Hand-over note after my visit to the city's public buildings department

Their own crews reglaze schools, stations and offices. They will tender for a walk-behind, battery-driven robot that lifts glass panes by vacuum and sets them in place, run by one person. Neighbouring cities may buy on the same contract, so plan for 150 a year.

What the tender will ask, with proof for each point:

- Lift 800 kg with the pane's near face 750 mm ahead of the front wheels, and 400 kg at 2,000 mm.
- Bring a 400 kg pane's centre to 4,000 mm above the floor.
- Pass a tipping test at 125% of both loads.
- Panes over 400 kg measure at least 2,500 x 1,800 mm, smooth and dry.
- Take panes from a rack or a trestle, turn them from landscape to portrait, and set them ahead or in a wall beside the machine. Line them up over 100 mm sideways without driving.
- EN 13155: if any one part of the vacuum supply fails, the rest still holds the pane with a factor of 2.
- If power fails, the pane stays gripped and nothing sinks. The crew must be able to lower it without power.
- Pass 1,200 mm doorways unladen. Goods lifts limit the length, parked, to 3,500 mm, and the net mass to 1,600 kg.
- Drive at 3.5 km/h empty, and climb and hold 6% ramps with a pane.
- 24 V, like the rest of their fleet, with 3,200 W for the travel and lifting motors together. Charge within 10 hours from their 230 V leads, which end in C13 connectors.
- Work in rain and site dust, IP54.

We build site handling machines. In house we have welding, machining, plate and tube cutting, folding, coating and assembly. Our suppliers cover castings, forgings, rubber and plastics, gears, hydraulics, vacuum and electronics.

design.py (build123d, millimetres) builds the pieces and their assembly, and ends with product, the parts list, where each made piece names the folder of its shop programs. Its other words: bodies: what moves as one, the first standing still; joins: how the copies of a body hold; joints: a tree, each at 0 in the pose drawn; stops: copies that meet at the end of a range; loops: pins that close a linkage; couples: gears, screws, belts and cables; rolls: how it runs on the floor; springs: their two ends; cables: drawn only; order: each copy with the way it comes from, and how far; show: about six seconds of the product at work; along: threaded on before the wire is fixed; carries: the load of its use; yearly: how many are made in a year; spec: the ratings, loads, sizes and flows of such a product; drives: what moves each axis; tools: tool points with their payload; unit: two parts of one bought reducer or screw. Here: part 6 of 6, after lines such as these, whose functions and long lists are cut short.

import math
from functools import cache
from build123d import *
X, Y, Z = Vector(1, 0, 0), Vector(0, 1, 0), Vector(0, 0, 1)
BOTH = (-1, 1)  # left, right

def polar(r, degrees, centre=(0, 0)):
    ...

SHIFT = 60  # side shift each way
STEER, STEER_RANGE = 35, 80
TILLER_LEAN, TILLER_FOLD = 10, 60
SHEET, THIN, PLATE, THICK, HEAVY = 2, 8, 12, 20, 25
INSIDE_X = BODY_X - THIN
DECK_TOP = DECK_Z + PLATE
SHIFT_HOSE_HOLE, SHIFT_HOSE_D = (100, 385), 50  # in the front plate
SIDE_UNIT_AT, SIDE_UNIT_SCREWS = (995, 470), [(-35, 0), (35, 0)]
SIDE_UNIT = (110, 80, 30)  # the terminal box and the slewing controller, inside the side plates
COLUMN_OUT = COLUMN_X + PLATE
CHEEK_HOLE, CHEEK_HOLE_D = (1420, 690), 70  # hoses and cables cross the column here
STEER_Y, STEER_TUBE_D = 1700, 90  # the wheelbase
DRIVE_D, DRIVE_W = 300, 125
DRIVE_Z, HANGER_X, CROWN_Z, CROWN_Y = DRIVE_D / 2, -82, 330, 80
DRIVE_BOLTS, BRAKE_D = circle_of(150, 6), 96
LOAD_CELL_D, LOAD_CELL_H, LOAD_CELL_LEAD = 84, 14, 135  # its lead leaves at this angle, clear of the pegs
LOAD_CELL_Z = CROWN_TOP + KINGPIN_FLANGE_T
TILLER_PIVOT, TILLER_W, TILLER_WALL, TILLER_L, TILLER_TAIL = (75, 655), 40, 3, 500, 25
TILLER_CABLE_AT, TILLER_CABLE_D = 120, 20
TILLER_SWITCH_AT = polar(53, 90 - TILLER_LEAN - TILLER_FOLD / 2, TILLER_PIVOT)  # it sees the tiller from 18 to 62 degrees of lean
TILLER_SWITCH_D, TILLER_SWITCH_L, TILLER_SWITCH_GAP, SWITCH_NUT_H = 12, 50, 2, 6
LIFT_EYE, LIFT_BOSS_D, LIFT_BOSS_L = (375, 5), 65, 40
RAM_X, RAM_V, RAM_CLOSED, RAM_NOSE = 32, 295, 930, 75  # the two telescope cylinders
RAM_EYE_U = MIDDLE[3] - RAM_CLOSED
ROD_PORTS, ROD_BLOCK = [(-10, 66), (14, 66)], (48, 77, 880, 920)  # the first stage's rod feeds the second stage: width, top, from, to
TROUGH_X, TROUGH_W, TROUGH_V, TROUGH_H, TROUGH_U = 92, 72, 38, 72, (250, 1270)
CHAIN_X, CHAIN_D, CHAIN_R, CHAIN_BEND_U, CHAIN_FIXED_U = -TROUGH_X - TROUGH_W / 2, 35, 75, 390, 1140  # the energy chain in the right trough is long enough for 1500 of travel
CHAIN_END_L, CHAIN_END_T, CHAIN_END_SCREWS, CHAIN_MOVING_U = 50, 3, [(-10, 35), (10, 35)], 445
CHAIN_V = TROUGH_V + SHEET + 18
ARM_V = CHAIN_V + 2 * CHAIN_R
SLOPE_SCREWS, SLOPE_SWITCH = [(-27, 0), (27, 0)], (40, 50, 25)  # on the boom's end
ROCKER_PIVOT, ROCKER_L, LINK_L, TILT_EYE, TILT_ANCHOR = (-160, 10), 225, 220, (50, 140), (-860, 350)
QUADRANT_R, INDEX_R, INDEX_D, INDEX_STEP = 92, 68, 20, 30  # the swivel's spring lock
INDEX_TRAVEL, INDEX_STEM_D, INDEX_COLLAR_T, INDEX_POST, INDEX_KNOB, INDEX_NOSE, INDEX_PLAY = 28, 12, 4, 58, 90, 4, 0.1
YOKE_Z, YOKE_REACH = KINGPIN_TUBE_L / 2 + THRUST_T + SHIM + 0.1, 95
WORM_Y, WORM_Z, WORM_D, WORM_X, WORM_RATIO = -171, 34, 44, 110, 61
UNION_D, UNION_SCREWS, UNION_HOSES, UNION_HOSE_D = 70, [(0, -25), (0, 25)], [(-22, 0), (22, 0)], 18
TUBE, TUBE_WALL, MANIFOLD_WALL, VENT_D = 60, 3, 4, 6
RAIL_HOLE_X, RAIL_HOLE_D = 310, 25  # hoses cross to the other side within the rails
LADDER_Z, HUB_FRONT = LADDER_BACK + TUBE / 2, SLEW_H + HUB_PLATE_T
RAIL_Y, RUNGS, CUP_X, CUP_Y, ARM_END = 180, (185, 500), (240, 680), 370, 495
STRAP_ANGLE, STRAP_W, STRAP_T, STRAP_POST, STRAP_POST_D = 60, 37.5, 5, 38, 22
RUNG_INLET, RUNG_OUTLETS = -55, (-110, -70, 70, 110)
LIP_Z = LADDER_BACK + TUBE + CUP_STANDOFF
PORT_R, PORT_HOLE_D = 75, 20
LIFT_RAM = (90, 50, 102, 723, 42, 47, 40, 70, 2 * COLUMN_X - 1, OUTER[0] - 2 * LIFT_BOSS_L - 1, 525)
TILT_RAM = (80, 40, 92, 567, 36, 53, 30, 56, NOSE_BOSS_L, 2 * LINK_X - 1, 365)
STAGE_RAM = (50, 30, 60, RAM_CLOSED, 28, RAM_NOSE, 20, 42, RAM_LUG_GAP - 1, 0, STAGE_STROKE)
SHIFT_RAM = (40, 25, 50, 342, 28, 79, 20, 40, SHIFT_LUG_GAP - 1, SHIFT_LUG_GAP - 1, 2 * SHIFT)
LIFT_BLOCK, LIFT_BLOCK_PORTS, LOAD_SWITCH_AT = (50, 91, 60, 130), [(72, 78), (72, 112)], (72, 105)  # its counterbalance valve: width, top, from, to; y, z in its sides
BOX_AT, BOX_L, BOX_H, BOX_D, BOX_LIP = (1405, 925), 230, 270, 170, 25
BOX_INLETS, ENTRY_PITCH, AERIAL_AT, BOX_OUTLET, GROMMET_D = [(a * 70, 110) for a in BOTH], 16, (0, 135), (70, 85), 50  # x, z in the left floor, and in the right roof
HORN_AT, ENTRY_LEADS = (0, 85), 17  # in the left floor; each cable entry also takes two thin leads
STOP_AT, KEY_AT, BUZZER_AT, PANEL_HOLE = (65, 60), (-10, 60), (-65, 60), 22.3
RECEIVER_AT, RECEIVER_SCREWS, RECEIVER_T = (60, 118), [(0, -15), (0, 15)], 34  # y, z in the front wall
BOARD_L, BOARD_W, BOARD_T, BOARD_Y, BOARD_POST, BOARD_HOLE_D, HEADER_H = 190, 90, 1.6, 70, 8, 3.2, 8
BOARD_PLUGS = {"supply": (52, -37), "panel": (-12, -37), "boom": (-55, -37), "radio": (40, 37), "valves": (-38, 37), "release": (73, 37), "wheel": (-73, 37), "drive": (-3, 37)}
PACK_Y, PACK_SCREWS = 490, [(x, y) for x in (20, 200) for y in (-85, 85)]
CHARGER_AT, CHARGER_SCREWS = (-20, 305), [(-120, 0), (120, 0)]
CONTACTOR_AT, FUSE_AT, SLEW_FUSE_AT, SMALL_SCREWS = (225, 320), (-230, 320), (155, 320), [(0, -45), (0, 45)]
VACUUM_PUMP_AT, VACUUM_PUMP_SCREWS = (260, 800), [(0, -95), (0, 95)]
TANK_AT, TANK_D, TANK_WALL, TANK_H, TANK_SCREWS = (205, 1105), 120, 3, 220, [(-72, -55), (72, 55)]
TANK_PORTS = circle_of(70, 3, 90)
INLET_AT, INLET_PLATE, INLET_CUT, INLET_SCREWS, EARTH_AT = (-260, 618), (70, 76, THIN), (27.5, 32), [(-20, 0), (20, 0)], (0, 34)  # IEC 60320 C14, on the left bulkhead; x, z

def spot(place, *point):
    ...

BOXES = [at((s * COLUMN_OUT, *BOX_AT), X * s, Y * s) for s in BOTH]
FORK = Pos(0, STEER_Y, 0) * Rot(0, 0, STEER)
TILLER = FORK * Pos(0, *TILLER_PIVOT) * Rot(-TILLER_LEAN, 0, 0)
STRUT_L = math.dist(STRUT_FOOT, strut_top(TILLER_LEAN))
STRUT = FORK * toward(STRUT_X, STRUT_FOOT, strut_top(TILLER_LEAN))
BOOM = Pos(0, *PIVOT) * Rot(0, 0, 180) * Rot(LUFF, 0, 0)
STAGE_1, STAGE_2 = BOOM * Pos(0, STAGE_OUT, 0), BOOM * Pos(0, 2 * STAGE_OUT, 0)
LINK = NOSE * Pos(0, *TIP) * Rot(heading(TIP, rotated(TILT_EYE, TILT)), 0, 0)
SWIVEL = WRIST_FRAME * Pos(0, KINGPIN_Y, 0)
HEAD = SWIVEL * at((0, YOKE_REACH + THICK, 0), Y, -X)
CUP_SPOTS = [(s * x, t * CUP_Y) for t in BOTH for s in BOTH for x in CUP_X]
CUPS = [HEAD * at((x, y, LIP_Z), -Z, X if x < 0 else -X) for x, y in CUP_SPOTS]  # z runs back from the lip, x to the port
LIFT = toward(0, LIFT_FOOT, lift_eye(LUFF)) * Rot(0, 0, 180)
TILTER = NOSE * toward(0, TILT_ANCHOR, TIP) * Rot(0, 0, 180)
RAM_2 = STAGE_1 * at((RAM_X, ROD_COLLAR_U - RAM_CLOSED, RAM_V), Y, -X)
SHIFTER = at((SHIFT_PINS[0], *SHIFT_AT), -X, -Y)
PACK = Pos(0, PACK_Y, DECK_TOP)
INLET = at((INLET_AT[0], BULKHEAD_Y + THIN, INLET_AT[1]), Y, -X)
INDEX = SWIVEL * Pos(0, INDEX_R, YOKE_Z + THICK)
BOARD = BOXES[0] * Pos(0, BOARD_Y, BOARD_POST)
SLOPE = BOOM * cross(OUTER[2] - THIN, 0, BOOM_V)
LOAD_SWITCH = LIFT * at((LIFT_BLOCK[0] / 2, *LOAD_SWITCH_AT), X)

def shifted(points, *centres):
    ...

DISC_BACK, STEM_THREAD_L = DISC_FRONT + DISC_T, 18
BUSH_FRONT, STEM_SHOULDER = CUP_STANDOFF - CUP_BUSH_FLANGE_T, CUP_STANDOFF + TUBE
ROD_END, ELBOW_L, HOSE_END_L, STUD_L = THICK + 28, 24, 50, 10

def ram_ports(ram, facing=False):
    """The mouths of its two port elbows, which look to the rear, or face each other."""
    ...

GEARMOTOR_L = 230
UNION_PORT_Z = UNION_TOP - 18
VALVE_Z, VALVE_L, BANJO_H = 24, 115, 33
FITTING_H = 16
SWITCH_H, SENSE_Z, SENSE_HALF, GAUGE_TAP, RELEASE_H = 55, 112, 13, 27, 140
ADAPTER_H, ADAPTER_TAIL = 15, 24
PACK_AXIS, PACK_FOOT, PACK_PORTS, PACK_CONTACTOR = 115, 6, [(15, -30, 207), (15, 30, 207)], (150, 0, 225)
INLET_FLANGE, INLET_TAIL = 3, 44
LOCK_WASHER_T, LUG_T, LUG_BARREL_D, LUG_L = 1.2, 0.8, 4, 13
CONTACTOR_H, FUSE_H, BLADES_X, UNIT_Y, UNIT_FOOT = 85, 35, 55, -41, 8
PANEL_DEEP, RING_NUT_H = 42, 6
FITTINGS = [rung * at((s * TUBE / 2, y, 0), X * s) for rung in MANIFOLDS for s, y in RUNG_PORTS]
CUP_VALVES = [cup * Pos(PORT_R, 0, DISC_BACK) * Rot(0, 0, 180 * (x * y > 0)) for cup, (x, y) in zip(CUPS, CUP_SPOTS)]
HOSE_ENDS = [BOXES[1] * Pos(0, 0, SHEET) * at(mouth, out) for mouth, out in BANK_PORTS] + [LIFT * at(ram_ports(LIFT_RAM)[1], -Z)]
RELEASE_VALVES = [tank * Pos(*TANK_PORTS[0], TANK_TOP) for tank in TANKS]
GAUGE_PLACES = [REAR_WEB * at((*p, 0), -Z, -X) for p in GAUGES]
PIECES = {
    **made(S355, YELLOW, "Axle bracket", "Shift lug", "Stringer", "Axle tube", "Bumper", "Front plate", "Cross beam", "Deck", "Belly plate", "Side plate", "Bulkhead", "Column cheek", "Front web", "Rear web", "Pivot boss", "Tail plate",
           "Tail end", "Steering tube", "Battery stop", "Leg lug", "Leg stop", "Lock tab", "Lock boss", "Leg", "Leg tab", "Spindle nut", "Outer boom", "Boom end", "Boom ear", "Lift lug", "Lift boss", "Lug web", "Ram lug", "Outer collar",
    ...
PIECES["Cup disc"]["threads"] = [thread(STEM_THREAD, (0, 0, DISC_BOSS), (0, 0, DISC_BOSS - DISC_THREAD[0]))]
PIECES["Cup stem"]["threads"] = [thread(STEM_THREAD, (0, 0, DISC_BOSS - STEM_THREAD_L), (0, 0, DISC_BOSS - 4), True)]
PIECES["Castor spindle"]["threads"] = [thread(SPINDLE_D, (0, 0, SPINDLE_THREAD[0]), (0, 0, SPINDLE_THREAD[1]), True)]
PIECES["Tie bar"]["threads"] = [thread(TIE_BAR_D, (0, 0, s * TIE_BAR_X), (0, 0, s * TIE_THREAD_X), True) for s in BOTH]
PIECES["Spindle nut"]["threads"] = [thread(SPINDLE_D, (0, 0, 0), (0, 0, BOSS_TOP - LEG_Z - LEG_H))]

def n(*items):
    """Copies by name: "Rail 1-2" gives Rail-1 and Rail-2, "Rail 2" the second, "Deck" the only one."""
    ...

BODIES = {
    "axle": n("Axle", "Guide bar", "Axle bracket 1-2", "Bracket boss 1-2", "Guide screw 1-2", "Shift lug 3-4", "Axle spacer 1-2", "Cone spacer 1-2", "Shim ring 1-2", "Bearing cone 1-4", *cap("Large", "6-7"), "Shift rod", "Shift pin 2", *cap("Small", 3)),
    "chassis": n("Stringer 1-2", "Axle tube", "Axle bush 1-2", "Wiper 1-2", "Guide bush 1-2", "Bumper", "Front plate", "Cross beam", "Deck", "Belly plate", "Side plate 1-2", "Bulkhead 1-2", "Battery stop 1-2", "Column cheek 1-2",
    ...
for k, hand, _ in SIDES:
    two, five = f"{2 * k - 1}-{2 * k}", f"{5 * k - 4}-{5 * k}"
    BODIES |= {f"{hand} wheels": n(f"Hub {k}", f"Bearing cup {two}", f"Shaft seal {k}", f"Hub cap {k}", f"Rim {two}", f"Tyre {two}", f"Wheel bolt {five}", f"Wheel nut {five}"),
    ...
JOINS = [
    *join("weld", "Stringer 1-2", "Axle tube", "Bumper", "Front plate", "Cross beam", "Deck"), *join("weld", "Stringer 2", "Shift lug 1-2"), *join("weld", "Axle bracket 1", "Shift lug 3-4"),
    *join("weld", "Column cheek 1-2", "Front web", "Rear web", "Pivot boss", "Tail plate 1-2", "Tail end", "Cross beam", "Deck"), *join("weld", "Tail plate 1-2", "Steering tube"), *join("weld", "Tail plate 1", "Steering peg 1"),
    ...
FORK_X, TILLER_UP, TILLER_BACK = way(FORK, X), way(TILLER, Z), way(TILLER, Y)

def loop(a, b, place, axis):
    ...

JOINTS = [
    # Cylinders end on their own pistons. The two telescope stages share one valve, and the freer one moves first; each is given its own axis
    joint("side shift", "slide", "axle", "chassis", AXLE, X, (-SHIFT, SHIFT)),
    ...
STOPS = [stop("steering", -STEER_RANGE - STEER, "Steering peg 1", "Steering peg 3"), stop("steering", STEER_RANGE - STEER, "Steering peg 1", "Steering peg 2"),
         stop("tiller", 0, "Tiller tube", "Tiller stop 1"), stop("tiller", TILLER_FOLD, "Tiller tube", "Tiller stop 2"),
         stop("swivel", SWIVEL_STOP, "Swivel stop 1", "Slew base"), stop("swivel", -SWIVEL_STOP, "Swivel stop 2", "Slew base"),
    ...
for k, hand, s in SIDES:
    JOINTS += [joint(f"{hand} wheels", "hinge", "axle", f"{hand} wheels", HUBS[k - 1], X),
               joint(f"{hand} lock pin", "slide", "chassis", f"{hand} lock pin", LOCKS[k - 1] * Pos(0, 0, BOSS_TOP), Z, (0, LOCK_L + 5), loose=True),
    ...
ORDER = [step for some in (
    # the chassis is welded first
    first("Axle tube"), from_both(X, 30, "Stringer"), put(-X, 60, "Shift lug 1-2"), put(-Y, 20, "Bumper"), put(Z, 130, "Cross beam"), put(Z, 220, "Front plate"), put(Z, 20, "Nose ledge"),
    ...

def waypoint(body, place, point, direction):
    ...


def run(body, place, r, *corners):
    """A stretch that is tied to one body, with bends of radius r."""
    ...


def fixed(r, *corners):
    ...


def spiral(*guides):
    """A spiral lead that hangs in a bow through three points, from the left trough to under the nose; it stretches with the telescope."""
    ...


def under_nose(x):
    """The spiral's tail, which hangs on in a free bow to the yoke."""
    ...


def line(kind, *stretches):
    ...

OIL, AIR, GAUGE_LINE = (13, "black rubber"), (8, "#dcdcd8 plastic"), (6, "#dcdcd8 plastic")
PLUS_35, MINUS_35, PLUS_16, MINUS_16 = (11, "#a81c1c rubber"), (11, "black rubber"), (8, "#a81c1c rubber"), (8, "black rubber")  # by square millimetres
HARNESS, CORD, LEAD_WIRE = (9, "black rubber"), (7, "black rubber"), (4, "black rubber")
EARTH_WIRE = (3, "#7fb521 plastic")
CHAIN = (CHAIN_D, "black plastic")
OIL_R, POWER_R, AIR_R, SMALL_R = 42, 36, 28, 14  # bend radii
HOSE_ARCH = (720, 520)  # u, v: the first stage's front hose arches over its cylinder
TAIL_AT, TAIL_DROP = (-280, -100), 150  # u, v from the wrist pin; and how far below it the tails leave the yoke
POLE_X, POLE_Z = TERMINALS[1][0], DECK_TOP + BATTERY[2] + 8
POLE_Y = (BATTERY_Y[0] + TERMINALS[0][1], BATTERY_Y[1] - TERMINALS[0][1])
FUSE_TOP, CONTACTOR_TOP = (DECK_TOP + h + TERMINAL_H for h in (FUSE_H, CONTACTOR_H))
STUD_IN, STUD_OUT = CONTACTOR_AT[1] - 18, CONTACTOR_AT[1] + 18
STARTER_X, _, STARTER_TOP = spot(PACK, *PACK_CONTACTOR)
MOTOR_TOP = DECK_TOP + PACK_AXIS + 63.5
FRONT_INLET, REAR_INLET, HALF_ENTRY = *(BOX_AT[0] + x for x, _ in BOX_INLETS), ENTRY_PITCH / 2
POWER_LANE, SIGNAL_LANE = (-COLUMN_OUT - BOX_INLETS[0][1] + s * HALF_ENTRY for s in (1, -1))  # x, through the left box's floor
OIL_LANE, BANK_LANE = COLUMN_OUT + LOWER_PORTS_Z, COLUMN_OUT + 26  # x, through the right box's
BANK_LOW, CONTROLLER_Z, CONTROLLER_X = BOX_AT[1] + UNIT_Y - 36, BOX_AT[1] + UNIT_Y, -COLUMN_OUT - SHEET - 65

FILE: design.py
PLUGS = {name: spot(BOARD, *p, BOARD_T + HEADER_H) for name, p in BOARD_PLUGS.items()}
PLUG_FACE, PANEL_LOW = BOARD_POST + BOARD_T + HEADER_H, BOX_H / 2 - PANEL_DEEP  # in the left box
SIDE_X, SIDE_FACE, (SIDE_Y, SIDE_Z) = INSIDE_X - SIDE_UNIT[2] / 2, INSIDE_X - SIDE_UNIT[2], SIDE_UNIT_AT
SIDE_FRONT, SIDE_TOP = SIDE_Y - SIDE_UNIT[0] / 2, SIDE_Z + SIDE_UNIT[1] / 2
LUG_Z = -INLET_PLATE[2] - LOCK_WASHER_T - LUG_BARREL_D / 2
HOLE_Y, HOLE_Z = CHEEK_HOLE
OVER = 650  # height at which they cross the bulkheads
STAGE_PORTS = [(RAM_EYE_U + z, RAM_V + y) for _, y, z in ram_ports(STAGE_RAM)]


def to_controller(y, stud):
    """Corners from just above the left box's floor up to a stud of the traction controller."""
    return [(POWER_LANE, y, 815), (POWER_LANE, BOX_AT[0] + stud, CONTROLLER_Z), (CONTROLLER_X, BOX_AT[0] + stud, CONTROLLER_Z)]


def from_board(plug, y, low):
    """Corners from a plug of the relay board down through the left box's floor."""
    _, py, pz = PLUGS[plug]
    return [PLUGS[plug], (SIGNAL_LANE, py, pz), (SIGNAL_LANE, y, 840), (SIGNAL_LANE, y, low)]


def in_box(kind, r, *corners):
    return line(kind, run("chassis", BOXES[0], r, *corners))


def up_to_left_trough(start, k):
    """Along the rear of the column and through the left trough; k says which lane."""
    x, z = TROUGH_X + 14 + 22 * k, HOLE_Z + 35 + 10 * k
    return [fixed(AIR_R, *start, (-x, 1220, z), (-x, 1560, z), (-x, 1560, 1130)), run("outer boom", BOOM, AIR_R, (x, 170, 48), (x, TROUGH_U[1] + 20, 48))]


def under_tail(d, up=0):
    """Corners through the column, and in a slack bow under the tail."""
    z = HOLE_Z - 14 + up
    return [(-110, HOLE_Y + 8 + d, z), (up - 20, HOLE_Y + 8 + d, z), (up - 20, 1490 + d, 560), (up - 20, 1490 + d, 310 + up), (up - 20, 1545 + d, 270 + up),
            (-120, 1555 + d, 280 + up), (-260, 1535 + d, 290 + up), (-310 + d, 1580, 320 + up), (-255, 1600 + d, 315 + up)]


def drive_lead(k, s):
    """From the left box to the drive wheel."""
    d, y = 5 * s, REAR_INLET + s * HALF_ENTRY
    down = fixed(AIR_R, *to_controller(y, 20 + 40 * k)[::-1], (POWER_LANE, y, HOLE_Z - 14), *under_tail(d))
    return line((PLUS_16, MINUS_16)[k], down, run("fork", FORK, AIR_R, (-152, 2 * d, 290), (-122, 2 * d, 290), (-122, 2 * d, DRIVE_Z + BRAKE_D / 2 - 1)))


def thin_from_board(plug, dx, inlet, s):
    """Corners from a plug in the board's upper row, over the traction controller and out through one of an entry's thin holes."""
    x, y = BOARD_PLUGS[plug][0] + dx, BOARD_Y + BOARD_PLUGS[plug][1]
    hole_x, hole_z = BOX_INLETS[inlet][0] + s * ENTRY_LEADS, BOX_INLETS[inlet][1]
    corners = [(x, y, PLUG_FACE), (x, y, 42), (x, 8, 42), (x, 8, 72), (hole_x, -40, 72), (hole_x, -80, hole_z), (hole_x, -BOX_H / 2 - 20, hole_z)]
    return [spot(BOXES[0], *corner) for corner in corners]


def load_cell_lead():
    corners = thin_from_board("wheel", 0, 0, -1)
    gland = [spot(Rot(0, 0, LOAD_CELL_LEAD), r, 0, LOAD_CELL_Z + LOAD_CELL_H / 2) for r in (110, LOAD_CELL_D / 2 + 10)]
    return line(LEAD_WIRE, fixed(SMALL_R, *corners, (corners[-1].X, corners[-1].Y, 712), (-135, 1497, 705), *under_tail(0, 9)), run("fork", FORK, SMALL_R, (-152, 0, 302), (-130, 0, 302), (-130, 50, 370), *gland))


def release_lead(k, s):
    """Each release valve has a lead of its own, which holds no other core."""
    corners = thin_from_board("release", 4 * s, 1, s)
    (x, y, top), z = RELEASE_VALVES[k].position, 672 + 6 * s
    across = [(-190, 1040, z), (-190, 960, 612), (160, 960, 612), (160, 1040, 612)] if k else []
    return line(LEAD_WIRE, fixed(SMALL_R, *corners, (-205, corners[-1].Y, 740), (-205, corners[-1].Y, z), (-186, 1240, z), *across, (s * 160, y - 20 * k, 612 + 40 * (1 - k)), (s * 160, y, top + 40), (x - s * 15, y, top + 40)))


def to_steering_axis(x):
    """Corners up behind the column and over onto the steering axis, where steering only twists a cord."""
    return [(x - 90, 1560, 640), (x - 20, 1575, 720), (x - 20, 1575, 840), (x, STEER_Y, 840), (x, STEER_Y, 800)]


def tiller_cord():
    """It crosses to the fork on the steering axis, and to the tiller on the tiller's pin, so that neither changes its length."""
    y, x, z = REAR_INLET + HALF_ENTRY, -60, CONTROLLER_Z - 22
    below_pin = polar(-56, 90 - TILLER_LEAN - TILLER_FOLD / 2, TILLER_PIVOT)
    return line(HARNESS, fixed(AIR_R, (CONTROLLER_X + 10, BOX_AT[0] + 72, z), (SIGNAL_LANE, y, z), (SIGNAL_LANE, y, 700), *to_steering_axis(0)),
                run("fork", FORK, AIR_R, (0, 0, 760), (0, 0, 735), (x, -10, 690), (x, -10, below_pin[1]), (x, *below_pin), (x, *TILLER_PIVOT)),
                run("tiller", TILLER, AIR_R, (x, 0, TILLER_CABLE_AT - AIR_R - 6), (x, 0, TILLER_CABLE_AT), (8, 0, TILLER_CABLE_AT), (8, 0, TILLER_L - 50)))


def tiller_switch_lead():
    x, y, end = -COLUMN_OUT - BOX_INLETS[0][1], REAR_INLET - ENTRY_LEADS, TILLER_W / 2 + TILLER_SWITCH_GAP + TILLER_SWITCH_L
    return line(LEAD_WIRE, fixed(AIR_R, (CONTROLLER_X + 10, BOX_AT[0] + 46, CONTROLLER_Z - 22), (x, y, CONTROLLER_Z - 22), (x, y, 620), (-110, 1540, 615), *to_steering_axis(14)),
                run("fork", FORK, SMALL_R, (14, 0, 760), (14, 0, 735), (end + 16, 30, 700), (end + 16, *TILLER_SWITCH_AT), (end, *TILLER_SWITCH_AT)))


def vacuum_circuit(k, s):
    """Pump, tank, gauge, union and manifold of the left or the right circuit, and its leads."""
    (x, y, top), (side_x, side_y) = RELEASE_VALVES[k].position, TANK_PORTS[2]
    pump, check, switch = (s * VACUUM_PUMP_AT[0], VACUUM_PUMP_AT[1] + 48), (x + s * side_x, TANK_AT[1] + side_y), (x - s * side_x, TANK_AT[1] + side_y)
    _, gauge_y, gauge_z = spot(GAUGE_PLACES[k], 0, 0, -ADAPTER_TAIL)
    sense, cord_y = top + SENSE_Z, SIDE_Y - 20 - 4 * s
    feed = [(x, y, top + RELEASE_H), (x, y, HOLE_Z + 35)] if s < 0 else [(x, y, top + RELEASE_H), (x, y, 745), (x, 1000, 745), (-TROUGH_X - 36, 1000, 745)]
    stub, lane = s * UNION_HOSES[1][0], s * 4.2
    union = [(lane, INDEX_R, -TAIL_DROP), (lane, INDEX_R, -YOKE_Z + 20), (stub, INDEX_R - 2, -35), (stub, INDEX_R - 2, 0), (stub, YOKE_REACH - 4, 0)]
    return [line(AIR, fixed(AIR_R, (*pump, DECK_TOP + 116), (*pump, 610), (*check, 610), (*check, top + 50))),
            line(GAUGE_LINE, fixed(20, (x, y + GAUGE_TAP, sense), (x, 1230, sense - 8), (s * 90, 1280, sense - 8), (s * 90, HOLE_Y - 20, sense - 8), (s * 90, HOLE_Y - 20, HOLE_Z - 6), (s * 38, HOLE_Y - 20, HOLE_Z - 6),
                                   (s * 38, HOLE_Y - 20, 860), (0, gauge_y - 70, gauge_z + 5), (0, gauge_y, gauge_z))),
            line(AIR, *up_to_left_trough(feed, k), spiral((106 + 34 * k, 1400, -45 + 70 * k), (84 + 56 * k, 1660, -135 + 30 * k), (30 + 66 * k, 1880, -55)), under_nose(10 + 25 * k), run("yoke", SWIVEL, 24, *union)),
            line(AIR, run("ladder", HEAD, AIR_R, spot(Rot(0, 0, STRAP_ANGLE), 0, -s * 42, UNION_PORT_Z), spot(Rot(0, 0, STRAP_ANGLE), 0, -s * 100, UNION_PORT_Z), (s * (RUNGS[0] - TUBE / 2 - FITTING_H), s * RUNG_INLET, LADDER_Z))),
            # from the terminal box to the tank's switch, and on to the pump and the cup switch
            line(LEAD_WIRE, fixed(SMALL_R, (-SIDE_X, cord_y, SIDE_TOP), (-SIDE_X, cord_y, 570), (s * 135, cord_y + 20, 570), (s * 135, switch[1], top + 40), (switch[0] - s * 14, switch[1], top + 40))),
            line(LEAD_WIRE, fixed(SMALL_R, (switch[0], switch[1] - 14, top + 40), (switch[0], 1030, top + 40), (s * 230, 1015, top + 40), (s * 230, 1015, 410), (pump[0], 720, 410), (pump[0], 720 + 20, DECK_TOP + 69))),
            release_lead(k, s),
            line(LEAD_WIRE, fixed(SMALL_R, (switch[0] - s * 6, switch[1], top + SWITCH_H), (switch[0] - s * 6, switch[1], sense), (x - s * 14, switch[1], sense)))]


def cup_hose(k):
    """Each cup is fed by a spiral. The upper inner and lower outer cups hang on the far manifold, so that each circuit grips the pane about its middle."""
    x, y = CUP_SPOTS[k]
    s, t = math.copysign(1, x), math.copysign(1, y)
    start, valve_x, valve_y, valve_z = RUNGS[0] + TUBE / 2 + FITTING_H, abs(x) - PORT_R, CUP_Y - VALVE_L, LIP_Z - DISC_BACK - VALVE_Z
    inner = abs(x) == CUP_X[0]
    crosses, outlet, lane = inner == (t > 0), RUNG_OUTLETS[3 if inner else 2], LADDER_Z + 4.5 * s
    through_rail = [(-start, outlet, LADDER_Z), (-RAIL_HOLE_X, outlet, lane), (-RAIL_HOLE_X, RAIL_Y + 8, lane), (RAIL_HOLE_X, RAIL_Y + 8, lane)]
    if inner:
        corners = through_rail + [(RAIL_HOLE_X, 95, lane), (RAIL_HOLE_X, 95, valve_z + 31)] if crosses else [(start, outlet, LADDER_Z), (start + 34, outlet, LADDER_Z), (start + 34, outlet, valve_z + 31)]
        marks = run("ladder", HEAD, AIR_R, *[(s * a, t * b, c) for a, b, c in corners + [(valve_x + 10, 125, valve_z + 31)]])
        for step in range(11):
            turn = math.pi * step / 2
            marks.append(waypoint("ladder", HEAD, (s * (valve_x - 26 - 26 * math.sin(turn)), t * (135 + 8 * step), valve_z + 5 + 26 * math.cos(turn)), Vector(-s * math.cos(turn), t * 0.2, -math.sin(turn))))
    else:
        corners = through_rail + [(RAIL_HOLE_X, 50, lane)] if crosses else [(start, outlet, LADDER_Z), (300, outlet, LADDER_Z)]
        corners += [(400, 30, LADDER_Z), (450, 20, 66), (560, 20, 66)]
        marks = run("ladder", HEAD, AIR_R, *[(s * a, t * b, c) for a, b, c in corners])
        for step in range(13):
            turn = math.pi * step / 2
            marks.append(waypoint("ladder", HEAD, (s * (valve_x - 5 + 30 * math.sin(turn)), t * (24 + 8 * step), 95 - 30 * math.cos(turn)), Vector(s * math.cos(turn), t * 0.17, math.sin(turn))))
        corners = [(valve_x + 30, 150, 65), (valve_x + 30, valve_y - 32, 65), (valve_x, valve_y - 32, valve_z), (valve_x, valve_y - 2, valve_z)]
        marks += run("ladder", HEAD, AIR_R, *[(s * a, t * b, c) for a, b, c in corners])
    return line(AIR, marks, [waypoint(f"cup {k + 1}", CUP_VALVES[k], (0, VALVE_L, VALVE_Z), -Y)])


def from_valve_bank(a, b):
    """From an upper port through the roof of the right box, and out in a bow to the boom."""
    end = spot(HOSE_ENDS[7 + b + (a > 0)], 0, 0, HOSE_END_L)
    x, y = COLUMN_OUT + BOX_OUTLET[1] + 7.5 * a, BOX_AT[0] + BOX_OUTLET[0] + 7.5 * b
    return fixed(OIL_R, end, end + Z * 20, (x, y, 1038), (x, y, 1090), (x + 60, y + 25, 1180), (x + 60, y + 25, 1220))


def under_valve_bank(port):
    """Corners from a lower port down through the floor, and forward to the bulkhead, each at its own height."""
    end, z = spot(HOSE_ENDS[port], 0, 0, HOSE_END_L), 735 - 20 * port
    return [end, (OIL_LANE, end.Y, z), (OIL_LANE, 1180, z)]


def along_chain(x, lead_in=(), lead_out=()):
    """Back along the trough, round the rolling bend and forward to the arm."""
    bend = CHAIN_BEND_U - CHAIN_R
    return [run("outer boom", BOOM, OIL_R, *lead_in, (x, CHAIN_FIXED_U, CHAIN_V), (x, CHAIN_FIXED_U - 8, CHAIN_V)),
            run("middle boom", STAGE_1, CHAIN_R, (x, CHAIN_BEND_U + 1, CHAIN_V), (x, bend, CHAIN_V), (x, bend, ARM_V), (x, CHAIN_BEND_U + 1, ARM_V)),
            run("inner boom", STAGE_2, OIL_R, (x, CHAIN_MOVING_U - 6, ARM_V), (x, CHAIN_MOVING_U, ARM_V), *lead_out)]

def oil_lines(k, a):
    """One of the two hoses of each service."""
    d = 7.5 * a
    pack, shift = spot(PACK, *PACK_PORTS[k]), spot(SHIFTER, *ram_ports(SHIFT_RAM)[k])
    (lift_y, lift_z), tilt, second = LIFT_BLOCK_PORTS[k], ram_ports(TILT_RAM, True)[k], ram_ports(STAGE_RAM, True)[k]
    port_u, port_v = STAGE_PORTS[k]
    lane, hole_x, lift_x, side_v = CHAIN_X + d, SHIFT_HOSE_HOLE[0] - d, OIL_LANE - 20 * k, 152 + d
    to_stage = [(-125 - 2 * d, 130, 250), (-RAM_X, 290, port_v), (-RAM_X, port_u, port_v)]
    arch = [((-125 - 2 * d, 130, 250), (1, 2, 2)), ((-RAM_X - 22, *HOSE_ARCH), Y), ((-RAM_X, port_u - 10, port_v), Y), ((-RAM_X, port_u, port_v), Y)]
    (rod_x, rod_y), rod_z, ahead = ROD_PORTS[k], ROD_BLOCK[2] - RAM_NOSE, 2 * RAM_X  # in the second stage's frame
    across = [(ahead + rod_x, rod_y, second[2] - 60), (0, second[1], second[2] - 60)] if k else [(ahead + rod_x, rod_y, rod_z - 40), (40, rod_y + 34, 680), (0, second[1], 540)]
    over_barrel = tilt[2] - a * 80
    return [line(OIL, fixed(OIL_R, *under_valve_bank(k), (OIL_LANE, 1080, 735 - 20 * k), (pack.X, pack.Y, 590 - 20 * k), pack)),
            line(OIL, fixed(OIL_R, *under_valve_bank(2 + k), (OIL_LANE, 1080, 695 - 20 * k), (hole_x - 30, 400, 545), (hole_x, 380, SHIFT_HOSE_HOLE[1]), (hole_x, 195, SHIFT_HOSE_HOLE[1]), shift + Vector(48, 75, 6), shift + X * 48, shift)),
            line(OIL, fixed(OIL_R, *under_valve_bank(4 + k), (lift_x, 1085, 655 - 20 * k), (lift_x, 1085, 570)),
                 run("lift barrel", LIFT, OIL_R, (-lift_x, lift_y, lift_z + 50), (-lift_x, lift_y, lift_z), (-LIFT_BLOCK[0] / 2, lift_y, lift_z))),
            line(OIL, from_valve_bank(a, 1), [waypoint("outer boom", BOOM, point, Vector(way_on)) for point, way_on in arch] if k else run("outer boom", BOOM, OIL_R, *to_stage)),
            line(OIL, run("middle boom", RAM_2, 40, (ahead + rod_x, rod_y, rod_z), *across, second)),
            line(OIL, from_valve_bank(a, -1), *along_chain(lane, [(-130 + 2 * d, 150, side_v), (-91, 260, side_v), (-91, 1150, side_v), (lane, 1255, side_v), (lane, 1255, CHAIN_V)], [(lane, 1530 + 60 * k, ARM_V), (lane, 1530 + 60 * k, 460)]),
                 run("tilt barrel", TILTER, OIL_R, (50, 150, over_barrel), (0, 150, over_barrel), (0, tilt[1], over_barrel), tilt))]


# Supply: two 12 V 120 Ah batteries in series, charged with 18 A through a 25 A fuse of the charger's own.
#   Mains, 230 V 2.5 A, only while charging: fused and potted inlet, three-core lead, isolating charger. The inlet's earth has its own lug and screw on the chassis.
#   Power rail, 24 V 200 A: battery, 200 A fuse, main contactor. It feeds the pump motor (83 A, 150 A peak; 35 mm2, by its own contactor), the traction controller (16 mm2)
#     and, through a 30 A fuse, the slewing controller (4 mm2).
#   Control rail, 24 V 7.5 A, and the vacuum rails A and B, 5 A each: battery, three blade fuses, fuse cord, terminal box, control harness, one pole of the key each.
# Drive motor (50 A, 150 A peak) and its brake (1 A): traction controller, two 16 mm2 leads that carry the brake's cores. Tiller head and horn: the controller, by the tiller cord and the horn's lead.
#   Tiller switch, by its own lead: upright or right down, the tiller cuts the drive and sets the brake. The interlocks' lead brings the board's three signals.
# Slewing motor (13 A, limited to 26 A): slewing controller, by the spiral cord. K9 and K10 give its direction and the remote's knob its speed, by the control harness and the signal lead.
# Eight valve coils (0.9 A): relay board K1 to K8, by the valve harness. Each also calls the pump's contactor (1 A) and the proportional inlet valve (0.9 A), which the knob sets.
# Stop button and the radio's stop relay (the remote's mushroom): in series with the main contactor's coil and the contacts of K1 to K10, so pump, travel and slewing
#   lose their supply; the brake falls in and the valves shut, the vacuum stays live.
# Load cell, under the tail, by its lead to the board; it is set in the rear wheel's load. Under 3.5 kN travel stops. Under 1.8 kN K16 sounds the alarm,
#   and only telescope in and, below the level, luff down are left.
# Load switch, on the lift cylinder, by its lead to K15: over 13 MPa the alarm sounds, and only telescope in and luff down are left. Neither the lowering knob nor the valve bank's hand pump needs power.
# Slope switch, on the boom, by the boom cord: it tells below the level from above, ends luff up at 65 degrees, and stops luff up and telescope out above the level on 2 degrees of side slope.
# Vacuum pumps (2.5 A): each by its tank's switch, between -65 and -70 kPa. Gauges and cup switches read the cups' side of the release valves.
#   Unless both circuits hold -60 kPa or are released, K14 sounds the alarm, which any of the three rails feeds, and only telescope in and luff down are left.
# Release valves (0.2 A): each by a lead of its own, from a plug with no live pin. One release button's K11 switches their plus, the other's K12 their minus;
#   the grip button (K13) or either stop drops both. Without power they grip, and the tanks and check valves keep the pane.
CABLES = [
    line(MINUS_35, fixed(POWER_R, (POLE_X, POLE_Y[0] + 10, POLE_Z), (POLE_X, POLE_Y[1] - 10, POLE_Z))),
    line(PLUS_35, fixed(POWER_R, (-POLE_X, POLE_Y[0] - 10, POLE_Z), (-POLE_X, 630, POLE_Z), (FUSE_AT[0], 570, POLE_Z), (FUSE_AT[0], STUD_OUT, POLE_Z), (FUSE_AT[0], STUD_OUT, FUSE_TOP))),
    line(PLUS_35, fixed(POWER_R, (FUSE_AT[0], STUD_IN, FUSE_TOP), (FUSE_AT[0], STUD_IN, 430), (CONTACTOR_AT[0], STUD_IN, 430), (CONTACTOR_AT[0], STUD_IN, CONTACTOR_TOP))),
    line(PLUS_35, fixed(POWER_R, (CONTACTOR_AT[0], STUD_OUT, CONTACTOR_TOP), (CONTACTOR_AT[0], STUD_OUT, 530), (STARTER_X + 12, PACK_Y, 560), (STARTER_X + 12, PACK_Y, STARTER_TOP))),
    line(MINUS_35, fixed(POWER_R, (-POLE_X, POLE_Y[1] - 10, POLE_Z), (-POLE_X, 870, POLE_Z), (-110, 810, 540), (105, 620, 540), (105, PACK_Y, 540), (105, PACK_Y, MOTOR_TOP))),
    line(PLUS_16, fixed(AIR_R, (STARTER_X - 12, PACK_Y, STARTER_TOP), (STARTER_X - 12, PACK_Y, 610), (-130, 900, OVER), (-130, 1230, OVER), (POWER_LANE, FRONT_INLET - HALF_ENTRY, OVER), *to_controller(FRONT_INLET - HALF_ENTRY, -60))),
    line(MINUS_16, fixed(AIR_R, (-POLE_X, POLE_Y[1], POLE_Z + 6), (-POLE_X, POLE_Y[1], OVER - 12), (POWER_LANE, FRONT_INLET + HALF_ENTRY, OVER - 12), *to_controller(FRONT_INLET + HALF_ENTRY, -20))),
    *[drive_lead(k, s) for k, s in enumerate(BOTH)],
    # mains lead, earth and charger
    line(CORD, fixed(AIR_R, spot(INLET, 0, -3, -INLET_TAIL), (INLET_AT[0], 1130, INLET_AT[1] - 3), (-282, 1000, 640), (-282, 780, 640), (-275, 650, 503), (-275, 450, 503), (-90, 450, 503), (-90, 335, 503), (-90, 335, DECK_TOP + 70))),
    line(EARTH_WIRE, run("chassis", INLET, 12, (0, 8, -INLET_TAIL), (0, 8, -INLET_TAIL - 18), (LUG_L + 16, EARTH_AT[1], -INLET_TAIL - 18), (LUG_L + 16, EARTH_AT[1], LUG_Z), (LUG_L, EARTH_AT[1], LUG_Z))),
    line(LEAD_WIRE, fixed(SMALL_R, (CHARGER_AT[0] - 108, FUSE_AT[1] + 21, DECK_TOP + 18), (FUSE_AT[0] + BLADES_X, FUSE_AT[1] + 21, DECK_TOP + 18))),
    line(LEAD_WIRE, fixed(SMALL_R, (CHARGER_AT[0] + 90, STUD_OUT, DECK_TOP + 70), (CHARGER_AT[0] + 90, STUD_OUT, 490), (CHARGER_AT[0] + 110, PACK_Y, 490), (CHARGER_AT[0] + 110, PACK_Y, MOTOR_TOP))),
    # the fuse cord and the minus lead to the terminal box, the control harness on to the board, and the coils of the two contactors
    line(HARNESS, fixed(AIR_R, (FUSE_AT[0] - 25, FUSE_AT[1], DECK_TOP + 20), (-293, FUSE_AT[1], DECK_TOP + 20), (-293, FUSE_AT[1] + 10, 435), (-293, 850, 435), (-SIDE_X, 900, SIDE_Z - 15), (-SIDE_X, SIDE_FRONT, SIDE_Z - 15))),
    line(LEAD_WIRE, fixed(SMALL_R, (-POLE_X - 10, POLE_Y[1], POLE_Z), (-235, POLE_Y[1], POLE_Z), (-245, POLE_Y[1], SIDE_Z + 15), (-SIDE_FACE, POLE_Y[1], SIDE_Z + 15))),
    line(HARNESS, fixed(AIR_R, *from_board("supply", FRONT_INLET - HALF_ENTRY, 695), (-240, 1230, 695), (-255, SIDE_Y + 35, 695), (-SIDE_X, SIDE_Y + 35, 560), (-SIDE_X, SIDE_Y + 35, SIDE_TOP))),
    line(LEAD_WIRE, fixed(SMALL_R, (FUSE_AT[0], FUSE_AT[1] + 34, DECK_TOP + 20), (FUSE_AT[0], 374, DECK_TOP + 20), (CONTACTOR_AT[0], 374, DECK_TOP + 20), (CONTACTOR_AT[0], CONTACTOR_AT[1] + 34, DECK_TOP + 20))),
    line(LEAD_WIRE, fixed(SMALL_R, (CONTACTOR_AT[0], CONTACTOR_AT[1] + 34, DECK_TOP + 60), (CONTACTOR_AT[0], 400, DECK_TOP + 60), (STARTER_X, 400, 475), (STARTER_X, PACK_Y - 25, 475))),
    # slewing: from the main contactor to the fuse and the controller, its minus, its signal lead, and the spiral cord to the motor
    line(LEAD_WIRE, fixed(SMALL_R, (CONTACTOR_AT[0] - 7, STUD_OUT, CONTACTOR_TOP - 6), (SLEW_FUSE_AT[0], STUD_OUT, CONTACTOR_TOP - 6), (SLEW_FUSE_AT[0], STUD_OUT, FUSE_TOP))),
    line(LEAD_WIRE, fixed(SMALL_R, (SLEW_FUSE_AT[0], STUD_IN, FUSE_TOP), (SLEW_FUSE_AT[0], STUD_IN, 395), (200, STUD_IN - 25, 395), (SIDE_X, STUD_IN - 25, 395), (SIDE_X, 850, SIDE_Z), (SIDE_X, SIDE_FRONT, SIDE_Z))),
    line(LEAD_WIRE, fixed(SMALL_R, (10 - POLE_X, POLE_Y[1], POLE_Z), (-130, POLE_Y[1], POLE_Z), (-90, SIDE_Y - 10, 540), (245, SIDE_Y - 10, 540), (245, SIDE_Y - 10, SIDE_Z + 15), (SIDE_FACE, SIDE_Y - 10, SIDE_Z + 15))),
    line(LEAD_WIRE, fixed(SMALL_R, *[(s * SIDE_X, SIDE_FRONT + 10, z) for s in BOTH for z in (SIDE_TOP, 555)[::-s]])),
    line(CORD, *up_to_left_trough([(SIDE_X, SIDE_Y + 25, SIDE_TOP), (SIDE_X, SIDE_Y + 25, 590), (-TROUGH_X - 58, SIDE_Y + 25, 590), (-TROUGH_X - 58, SIDE_Y + 25, HOLE_Z + 55)], 2),
         spiral((146, 1440, 80), (132, 1660, -35), (112, 1870, 15)), under_nose(55), run("yoke", HEAD, AIR_R, (-18, -TAIL_DROP, -47), (-18, -115, -47), (-70, -115, -28), (-380, -140, -28), (-380, WORM_Y, WORM_Z), (-WORM_X - GEARMOTOR_L, WORM_Y, WORM_Z))),
    # the load switch's lead, the boom cord to the slope switch, the valve harness, and the three cords to the tail
    line(LEAD_WIRE, fixed(SMALL_R, (-SIDE_FACE, SIDE_Y + 35, SIDE_Z - 20), (-130, SIDE_Y + 35, SIDE_Z - 20), (-130, 1055, SIDE_Z - 25)), run("lift barrel", LOAD_SWITCH, SMALL_R, (0, 0, SWITCH_H + 15), (0, 0, SWITCH_H))),
    line(HARNESS, fixed(AIR_R, *from_board("boom", REAR_INLET - HALF_ENTRY, 750), (-215, 1580, 750), (-185, 1590, 900), (-110, 1600, 1150)),
         run("outer boom", SLOPE, AIR_R, (100, -110, 12), (0, -110, 12), (0, -SLOPE_SWITCH[1] / 2, 12))),
    line(HARNESS, fixed(AIR_R, *from_board("valves", FRONT_INLET + HALF_ENTRY, HOLE_Z + 18), (-110, HOLE_Y - 8, HOLE_Z + 18), (BANK_LANE, HOLE_Y - 8, HOLE_Z + 18), (BANK_LANE, HOLE_Y - 8, BANK_LOW))),
    tiller_cord(), tiller_switch_lead(), load_cell_lead(),
    # in the control box: a lead from the panel plug to each unit in the roof, the radio's cord, its aerial's lead, the interlocks' lead to the traction controller, and the horn's
    *[in_box(LEAD_WIRE, SMALL_R, (x, y, PLUG_FACE), (x, y, unit[1]), (unit[0], y + 30, unit[1]), (unit[0], PANEL_LOW, unit[1]))
      for unit, dx in ((STOP_AT, 11), (KEY_AT, 0), (BUZZER_AT, -11)) for x, y in shifted([BOARD_PLUGS["panel"]], (dx, BOARD_Y))],
    *[in_box(HARNESS, AIR_R, (x, y, PLUG_FACE), (x, y, 138), (x, 45, 138), (BOX_L / 2 - SHEET - RECEIVER_T, 45, 138)) for x, y in shifted([BOARD_PLUGS["radio"]], (0, BOARD_Y))],
    in_box(LEAD_WIRE, SMALL_R, (AERIAL_AT[0], -PANEL_LOW, AERIAL_AT[1]), (AERIAL_AT[0], -20, AERIAL_AT[1]), (95, -20, AERIAL_AT[1]), (95, RECEIVER_AT[0] - 40, AERIAL_AT[1])),
    *[in_box(LEAD_WIRE, SMALL_R, (x, y, PLUG_FACE), (x, y, 42), (x + 15, 50, 42), (x + 15, UNIT_Y + 36, 42)) for x, y in shifted([BOARD_PLUGS["drive"]], (0, BOARD_Y))],
    in_box(LEAD_WIRE, SMALL_R, (HORN_AT[0], -PANEL_LOW, HORN_AT[1]), (HORN_AT[0], UNIT_Y - 22, HORN_AT[1]), (HORN_AT[0], UNIT_Y - 22, -CONTROLLER_X - COLUMN_OUT - 10)),
    # the energy chain, and the hose from the lift cylinder's valve to its upper port
    line(CHAIN, *along_chain(CHAIN_X)),
    line(OIL, run("lift barrel", LIFT, OIL_R, (0, ram_ports(LIFT_RAM)[1][1], LIFT_BLOCK[3]), Vector(ram_ports(LIFT_RAM)[1]) - Z * HOSE_END_L)),
    *[hose for k, s in enumerate(BOTH) for hose in vacuum_circuit(k, s) + oil_lines(k, s)],
    *[cup_hose(k) for k in range(len(CUPS))],
]

# At 18 MPa, less 5% for the seals; the relief valve opens at 20 MPa. Stages pull 21 kN, the shift 13 kN.
# The inlet valve ramps the pump's 5.5 l/min down to a tenth for inching. The sections limit it to the speeds given: the shift to 1.1 l/min out and 0.7 in,
#   the lift to 5.5 up and 3.8 down, the stages to 5.5 out and 3.5 in, the tilt to 3.5 and 2.6, which is 7 degrees a second on an arm of 0.095 m.
# Lift: 109 kN on an arm of 0.375 m with the boom level, 0.215 m at the top; raising the rated panes takes 12.4 MPa at most. Tilt: 64 kN on 0.07 to 0.16 m, 0.05 m at its ends, where the load asks 2.8 kN m.
# Travel: 4 N m x 40 x 0.9, at 1.1 m/s with the cups released and 0.4 with a pane. Only the rear wheel brakes; with the 3.5 kN that the load cell asks of it, a friction of 0.6 holds the laden machine on 8%, but a wet floor may not give even the 0.44 for 6%.
# Rotation: 0.8 N m x 48 x 0.8 x 61 x 0.43, twice that at the controller's limit.
DRIVES = [
    {"joint": "side shift", "by": n("Shift barrel", "Shift rod"), "rated": 13000, "peak": 14500, "speed": 15, "brake": True},
    {"joint": "luff", "by": n("Lift barrel", "Lift rod"), "rated": 40500, "peak": 45000, "speed": 2.2, "brake": True},
    {"joint": "telescope 1", "by": n("First stage barrel", "First stage rod"), "rated": 20000, "peak": 22500, "speed": 45, "brake": True},
    {"joint": "telescope 2", "by": n("Second stage barrel", "Second stage rod"), "rated": 20000, "peak": 22500, "speed": 45, "brake": True},
    {"joint": "tilt", "by": n("Tilt barrel", "Tilt rod"), "rated": 4500, "peak": 5000, "speed": 7, "brake": True},
    {"joint": "rotation", "by": n("Gearmotor", "Gearmotor shaft"), "rated": 800, "peak": 1600, "speed": 6, "brake": True},
    {"joint": "travel", "by": n("Drive stator", "Drive rotor"), "rated": 144, "peak": 430, "speed": 425, "brake": True},
]

APPROACH, PAYLOAD = 400, 800

product = {
    "name": "Glazing robot with eight vacuum cups, 800 kg",
    "yearly": 150,
    "pieces": PIECES,
    "bodies": BODIES,
    "joins": JOINS,
    "joints": JOINTS,
    "stops": STOPS,
    "loops": [loop("lift rod", "outer boom", BOOM * Pos(0, *LIFT_EYE), X), loop("tilt rod", "rocker", LINK, X), loop("links", "wrist", LINK * Pos(0, LINK_L, 0), X), loop("gas spring tube", "tiller", STRUT * Pos(0, 0, STRUT_L), FORK_X)],
    "couples": [{"follows": "worm", "drive": "rotation", "ratio": WORM_RATIO, "between": n("Slew worm", "Slew gear ring"), "unit": True},
                {"follows": "drive rotor", "drive": "travel", "ratio": -40, "between": n("Drive rotor", "Drive wheel"), "unit": True}],
    "springs": [{"copy": f"Cup spring-{k}", "from": ["ladder", list(spot(place, 0, 0, BUSH_FRONT))], "to": [f"cup {k}", list(spot(place, 0, 0, DISC_BACK))]} for k, place in enumerate(CUPS, 1)]
    + [{"copy": "Index spring-1", "from": ["yoke", list(spot(INDEX, 0, 0, INDEX_POST))], "to": ["index pin", list(spot(INDEX, 0, 0, INDEX_COLLAR_T))]}],
    "rolls": {"along": [0, -1, 0], "wheels": [["left wheels", "Tyre-1", "Tyre-2"], ["right wheels", "Tyre-3", "Tyre-4"]]},
    "drives": DRIVES,
    # With the boom level, 800 kg in has a tipping margin of 2.0 and 400 kg fully out one of 1.34. The load cell cuts at 410 kg fully out, where it is 1.3, and the load switch at 915 kg in.
    # At -60 kPa and a friction of 0.5 the eight cups hold an upright pane with 16 kN: twice 800 kg together, twice 400 kg by each circuit. One payload is given
    "tools": [{"on": "Hub plate-1", "at": list(spot(HEAD, 0, 0, LIP_Z)), "payload_kg": PAYLOAD}],
    "carries": [{"on": n(f"Cup disc 1-{len(CUPS)}"), "newtons": round(9.81 * PAYLOAD)}],
    "cables": CABLES,
    "order": ORDER,
    "show": [{"move": {"steering": -STEER, "luff": -32, "tilt": 2}, "seconds": 1.5},
             {"move": {"roll": APPROACH, "travel": math.degrees(2 * APPROACH / DRIVE_D)}, "seconds": 1},
             {"move": {"luff": 16, "tilt": -46, "telescope 1": 550, "telescope 2": 550}, "seconds": 2},
             {"move": {"rotation": 90, "side shift": SHIFT}, "seconds": 1.5},
             {"move": {"swivel lock": INDEX_TRAVEL}, "seconds": 0.2},
             {"move": {"swivel": INDEX_STEP}, "seconds": 0.6},
             {"move": {"swivel lock": 0, "side shift": -SHIFT / 2}, "seconds": 0.6}],
    "spec": {"grams": 1600000, "volts": 24, "watts": 3200, "ip": 54,
             "flows": [{"of": "air", "bar": -0.7, "in": list(spot(FITTINGS[1], 0, 0, FITTING_H - 2)), "out": list(spot(FITTINGS[0], 0, 0, FITTING_H - 2)), "bore": 5}]},
}
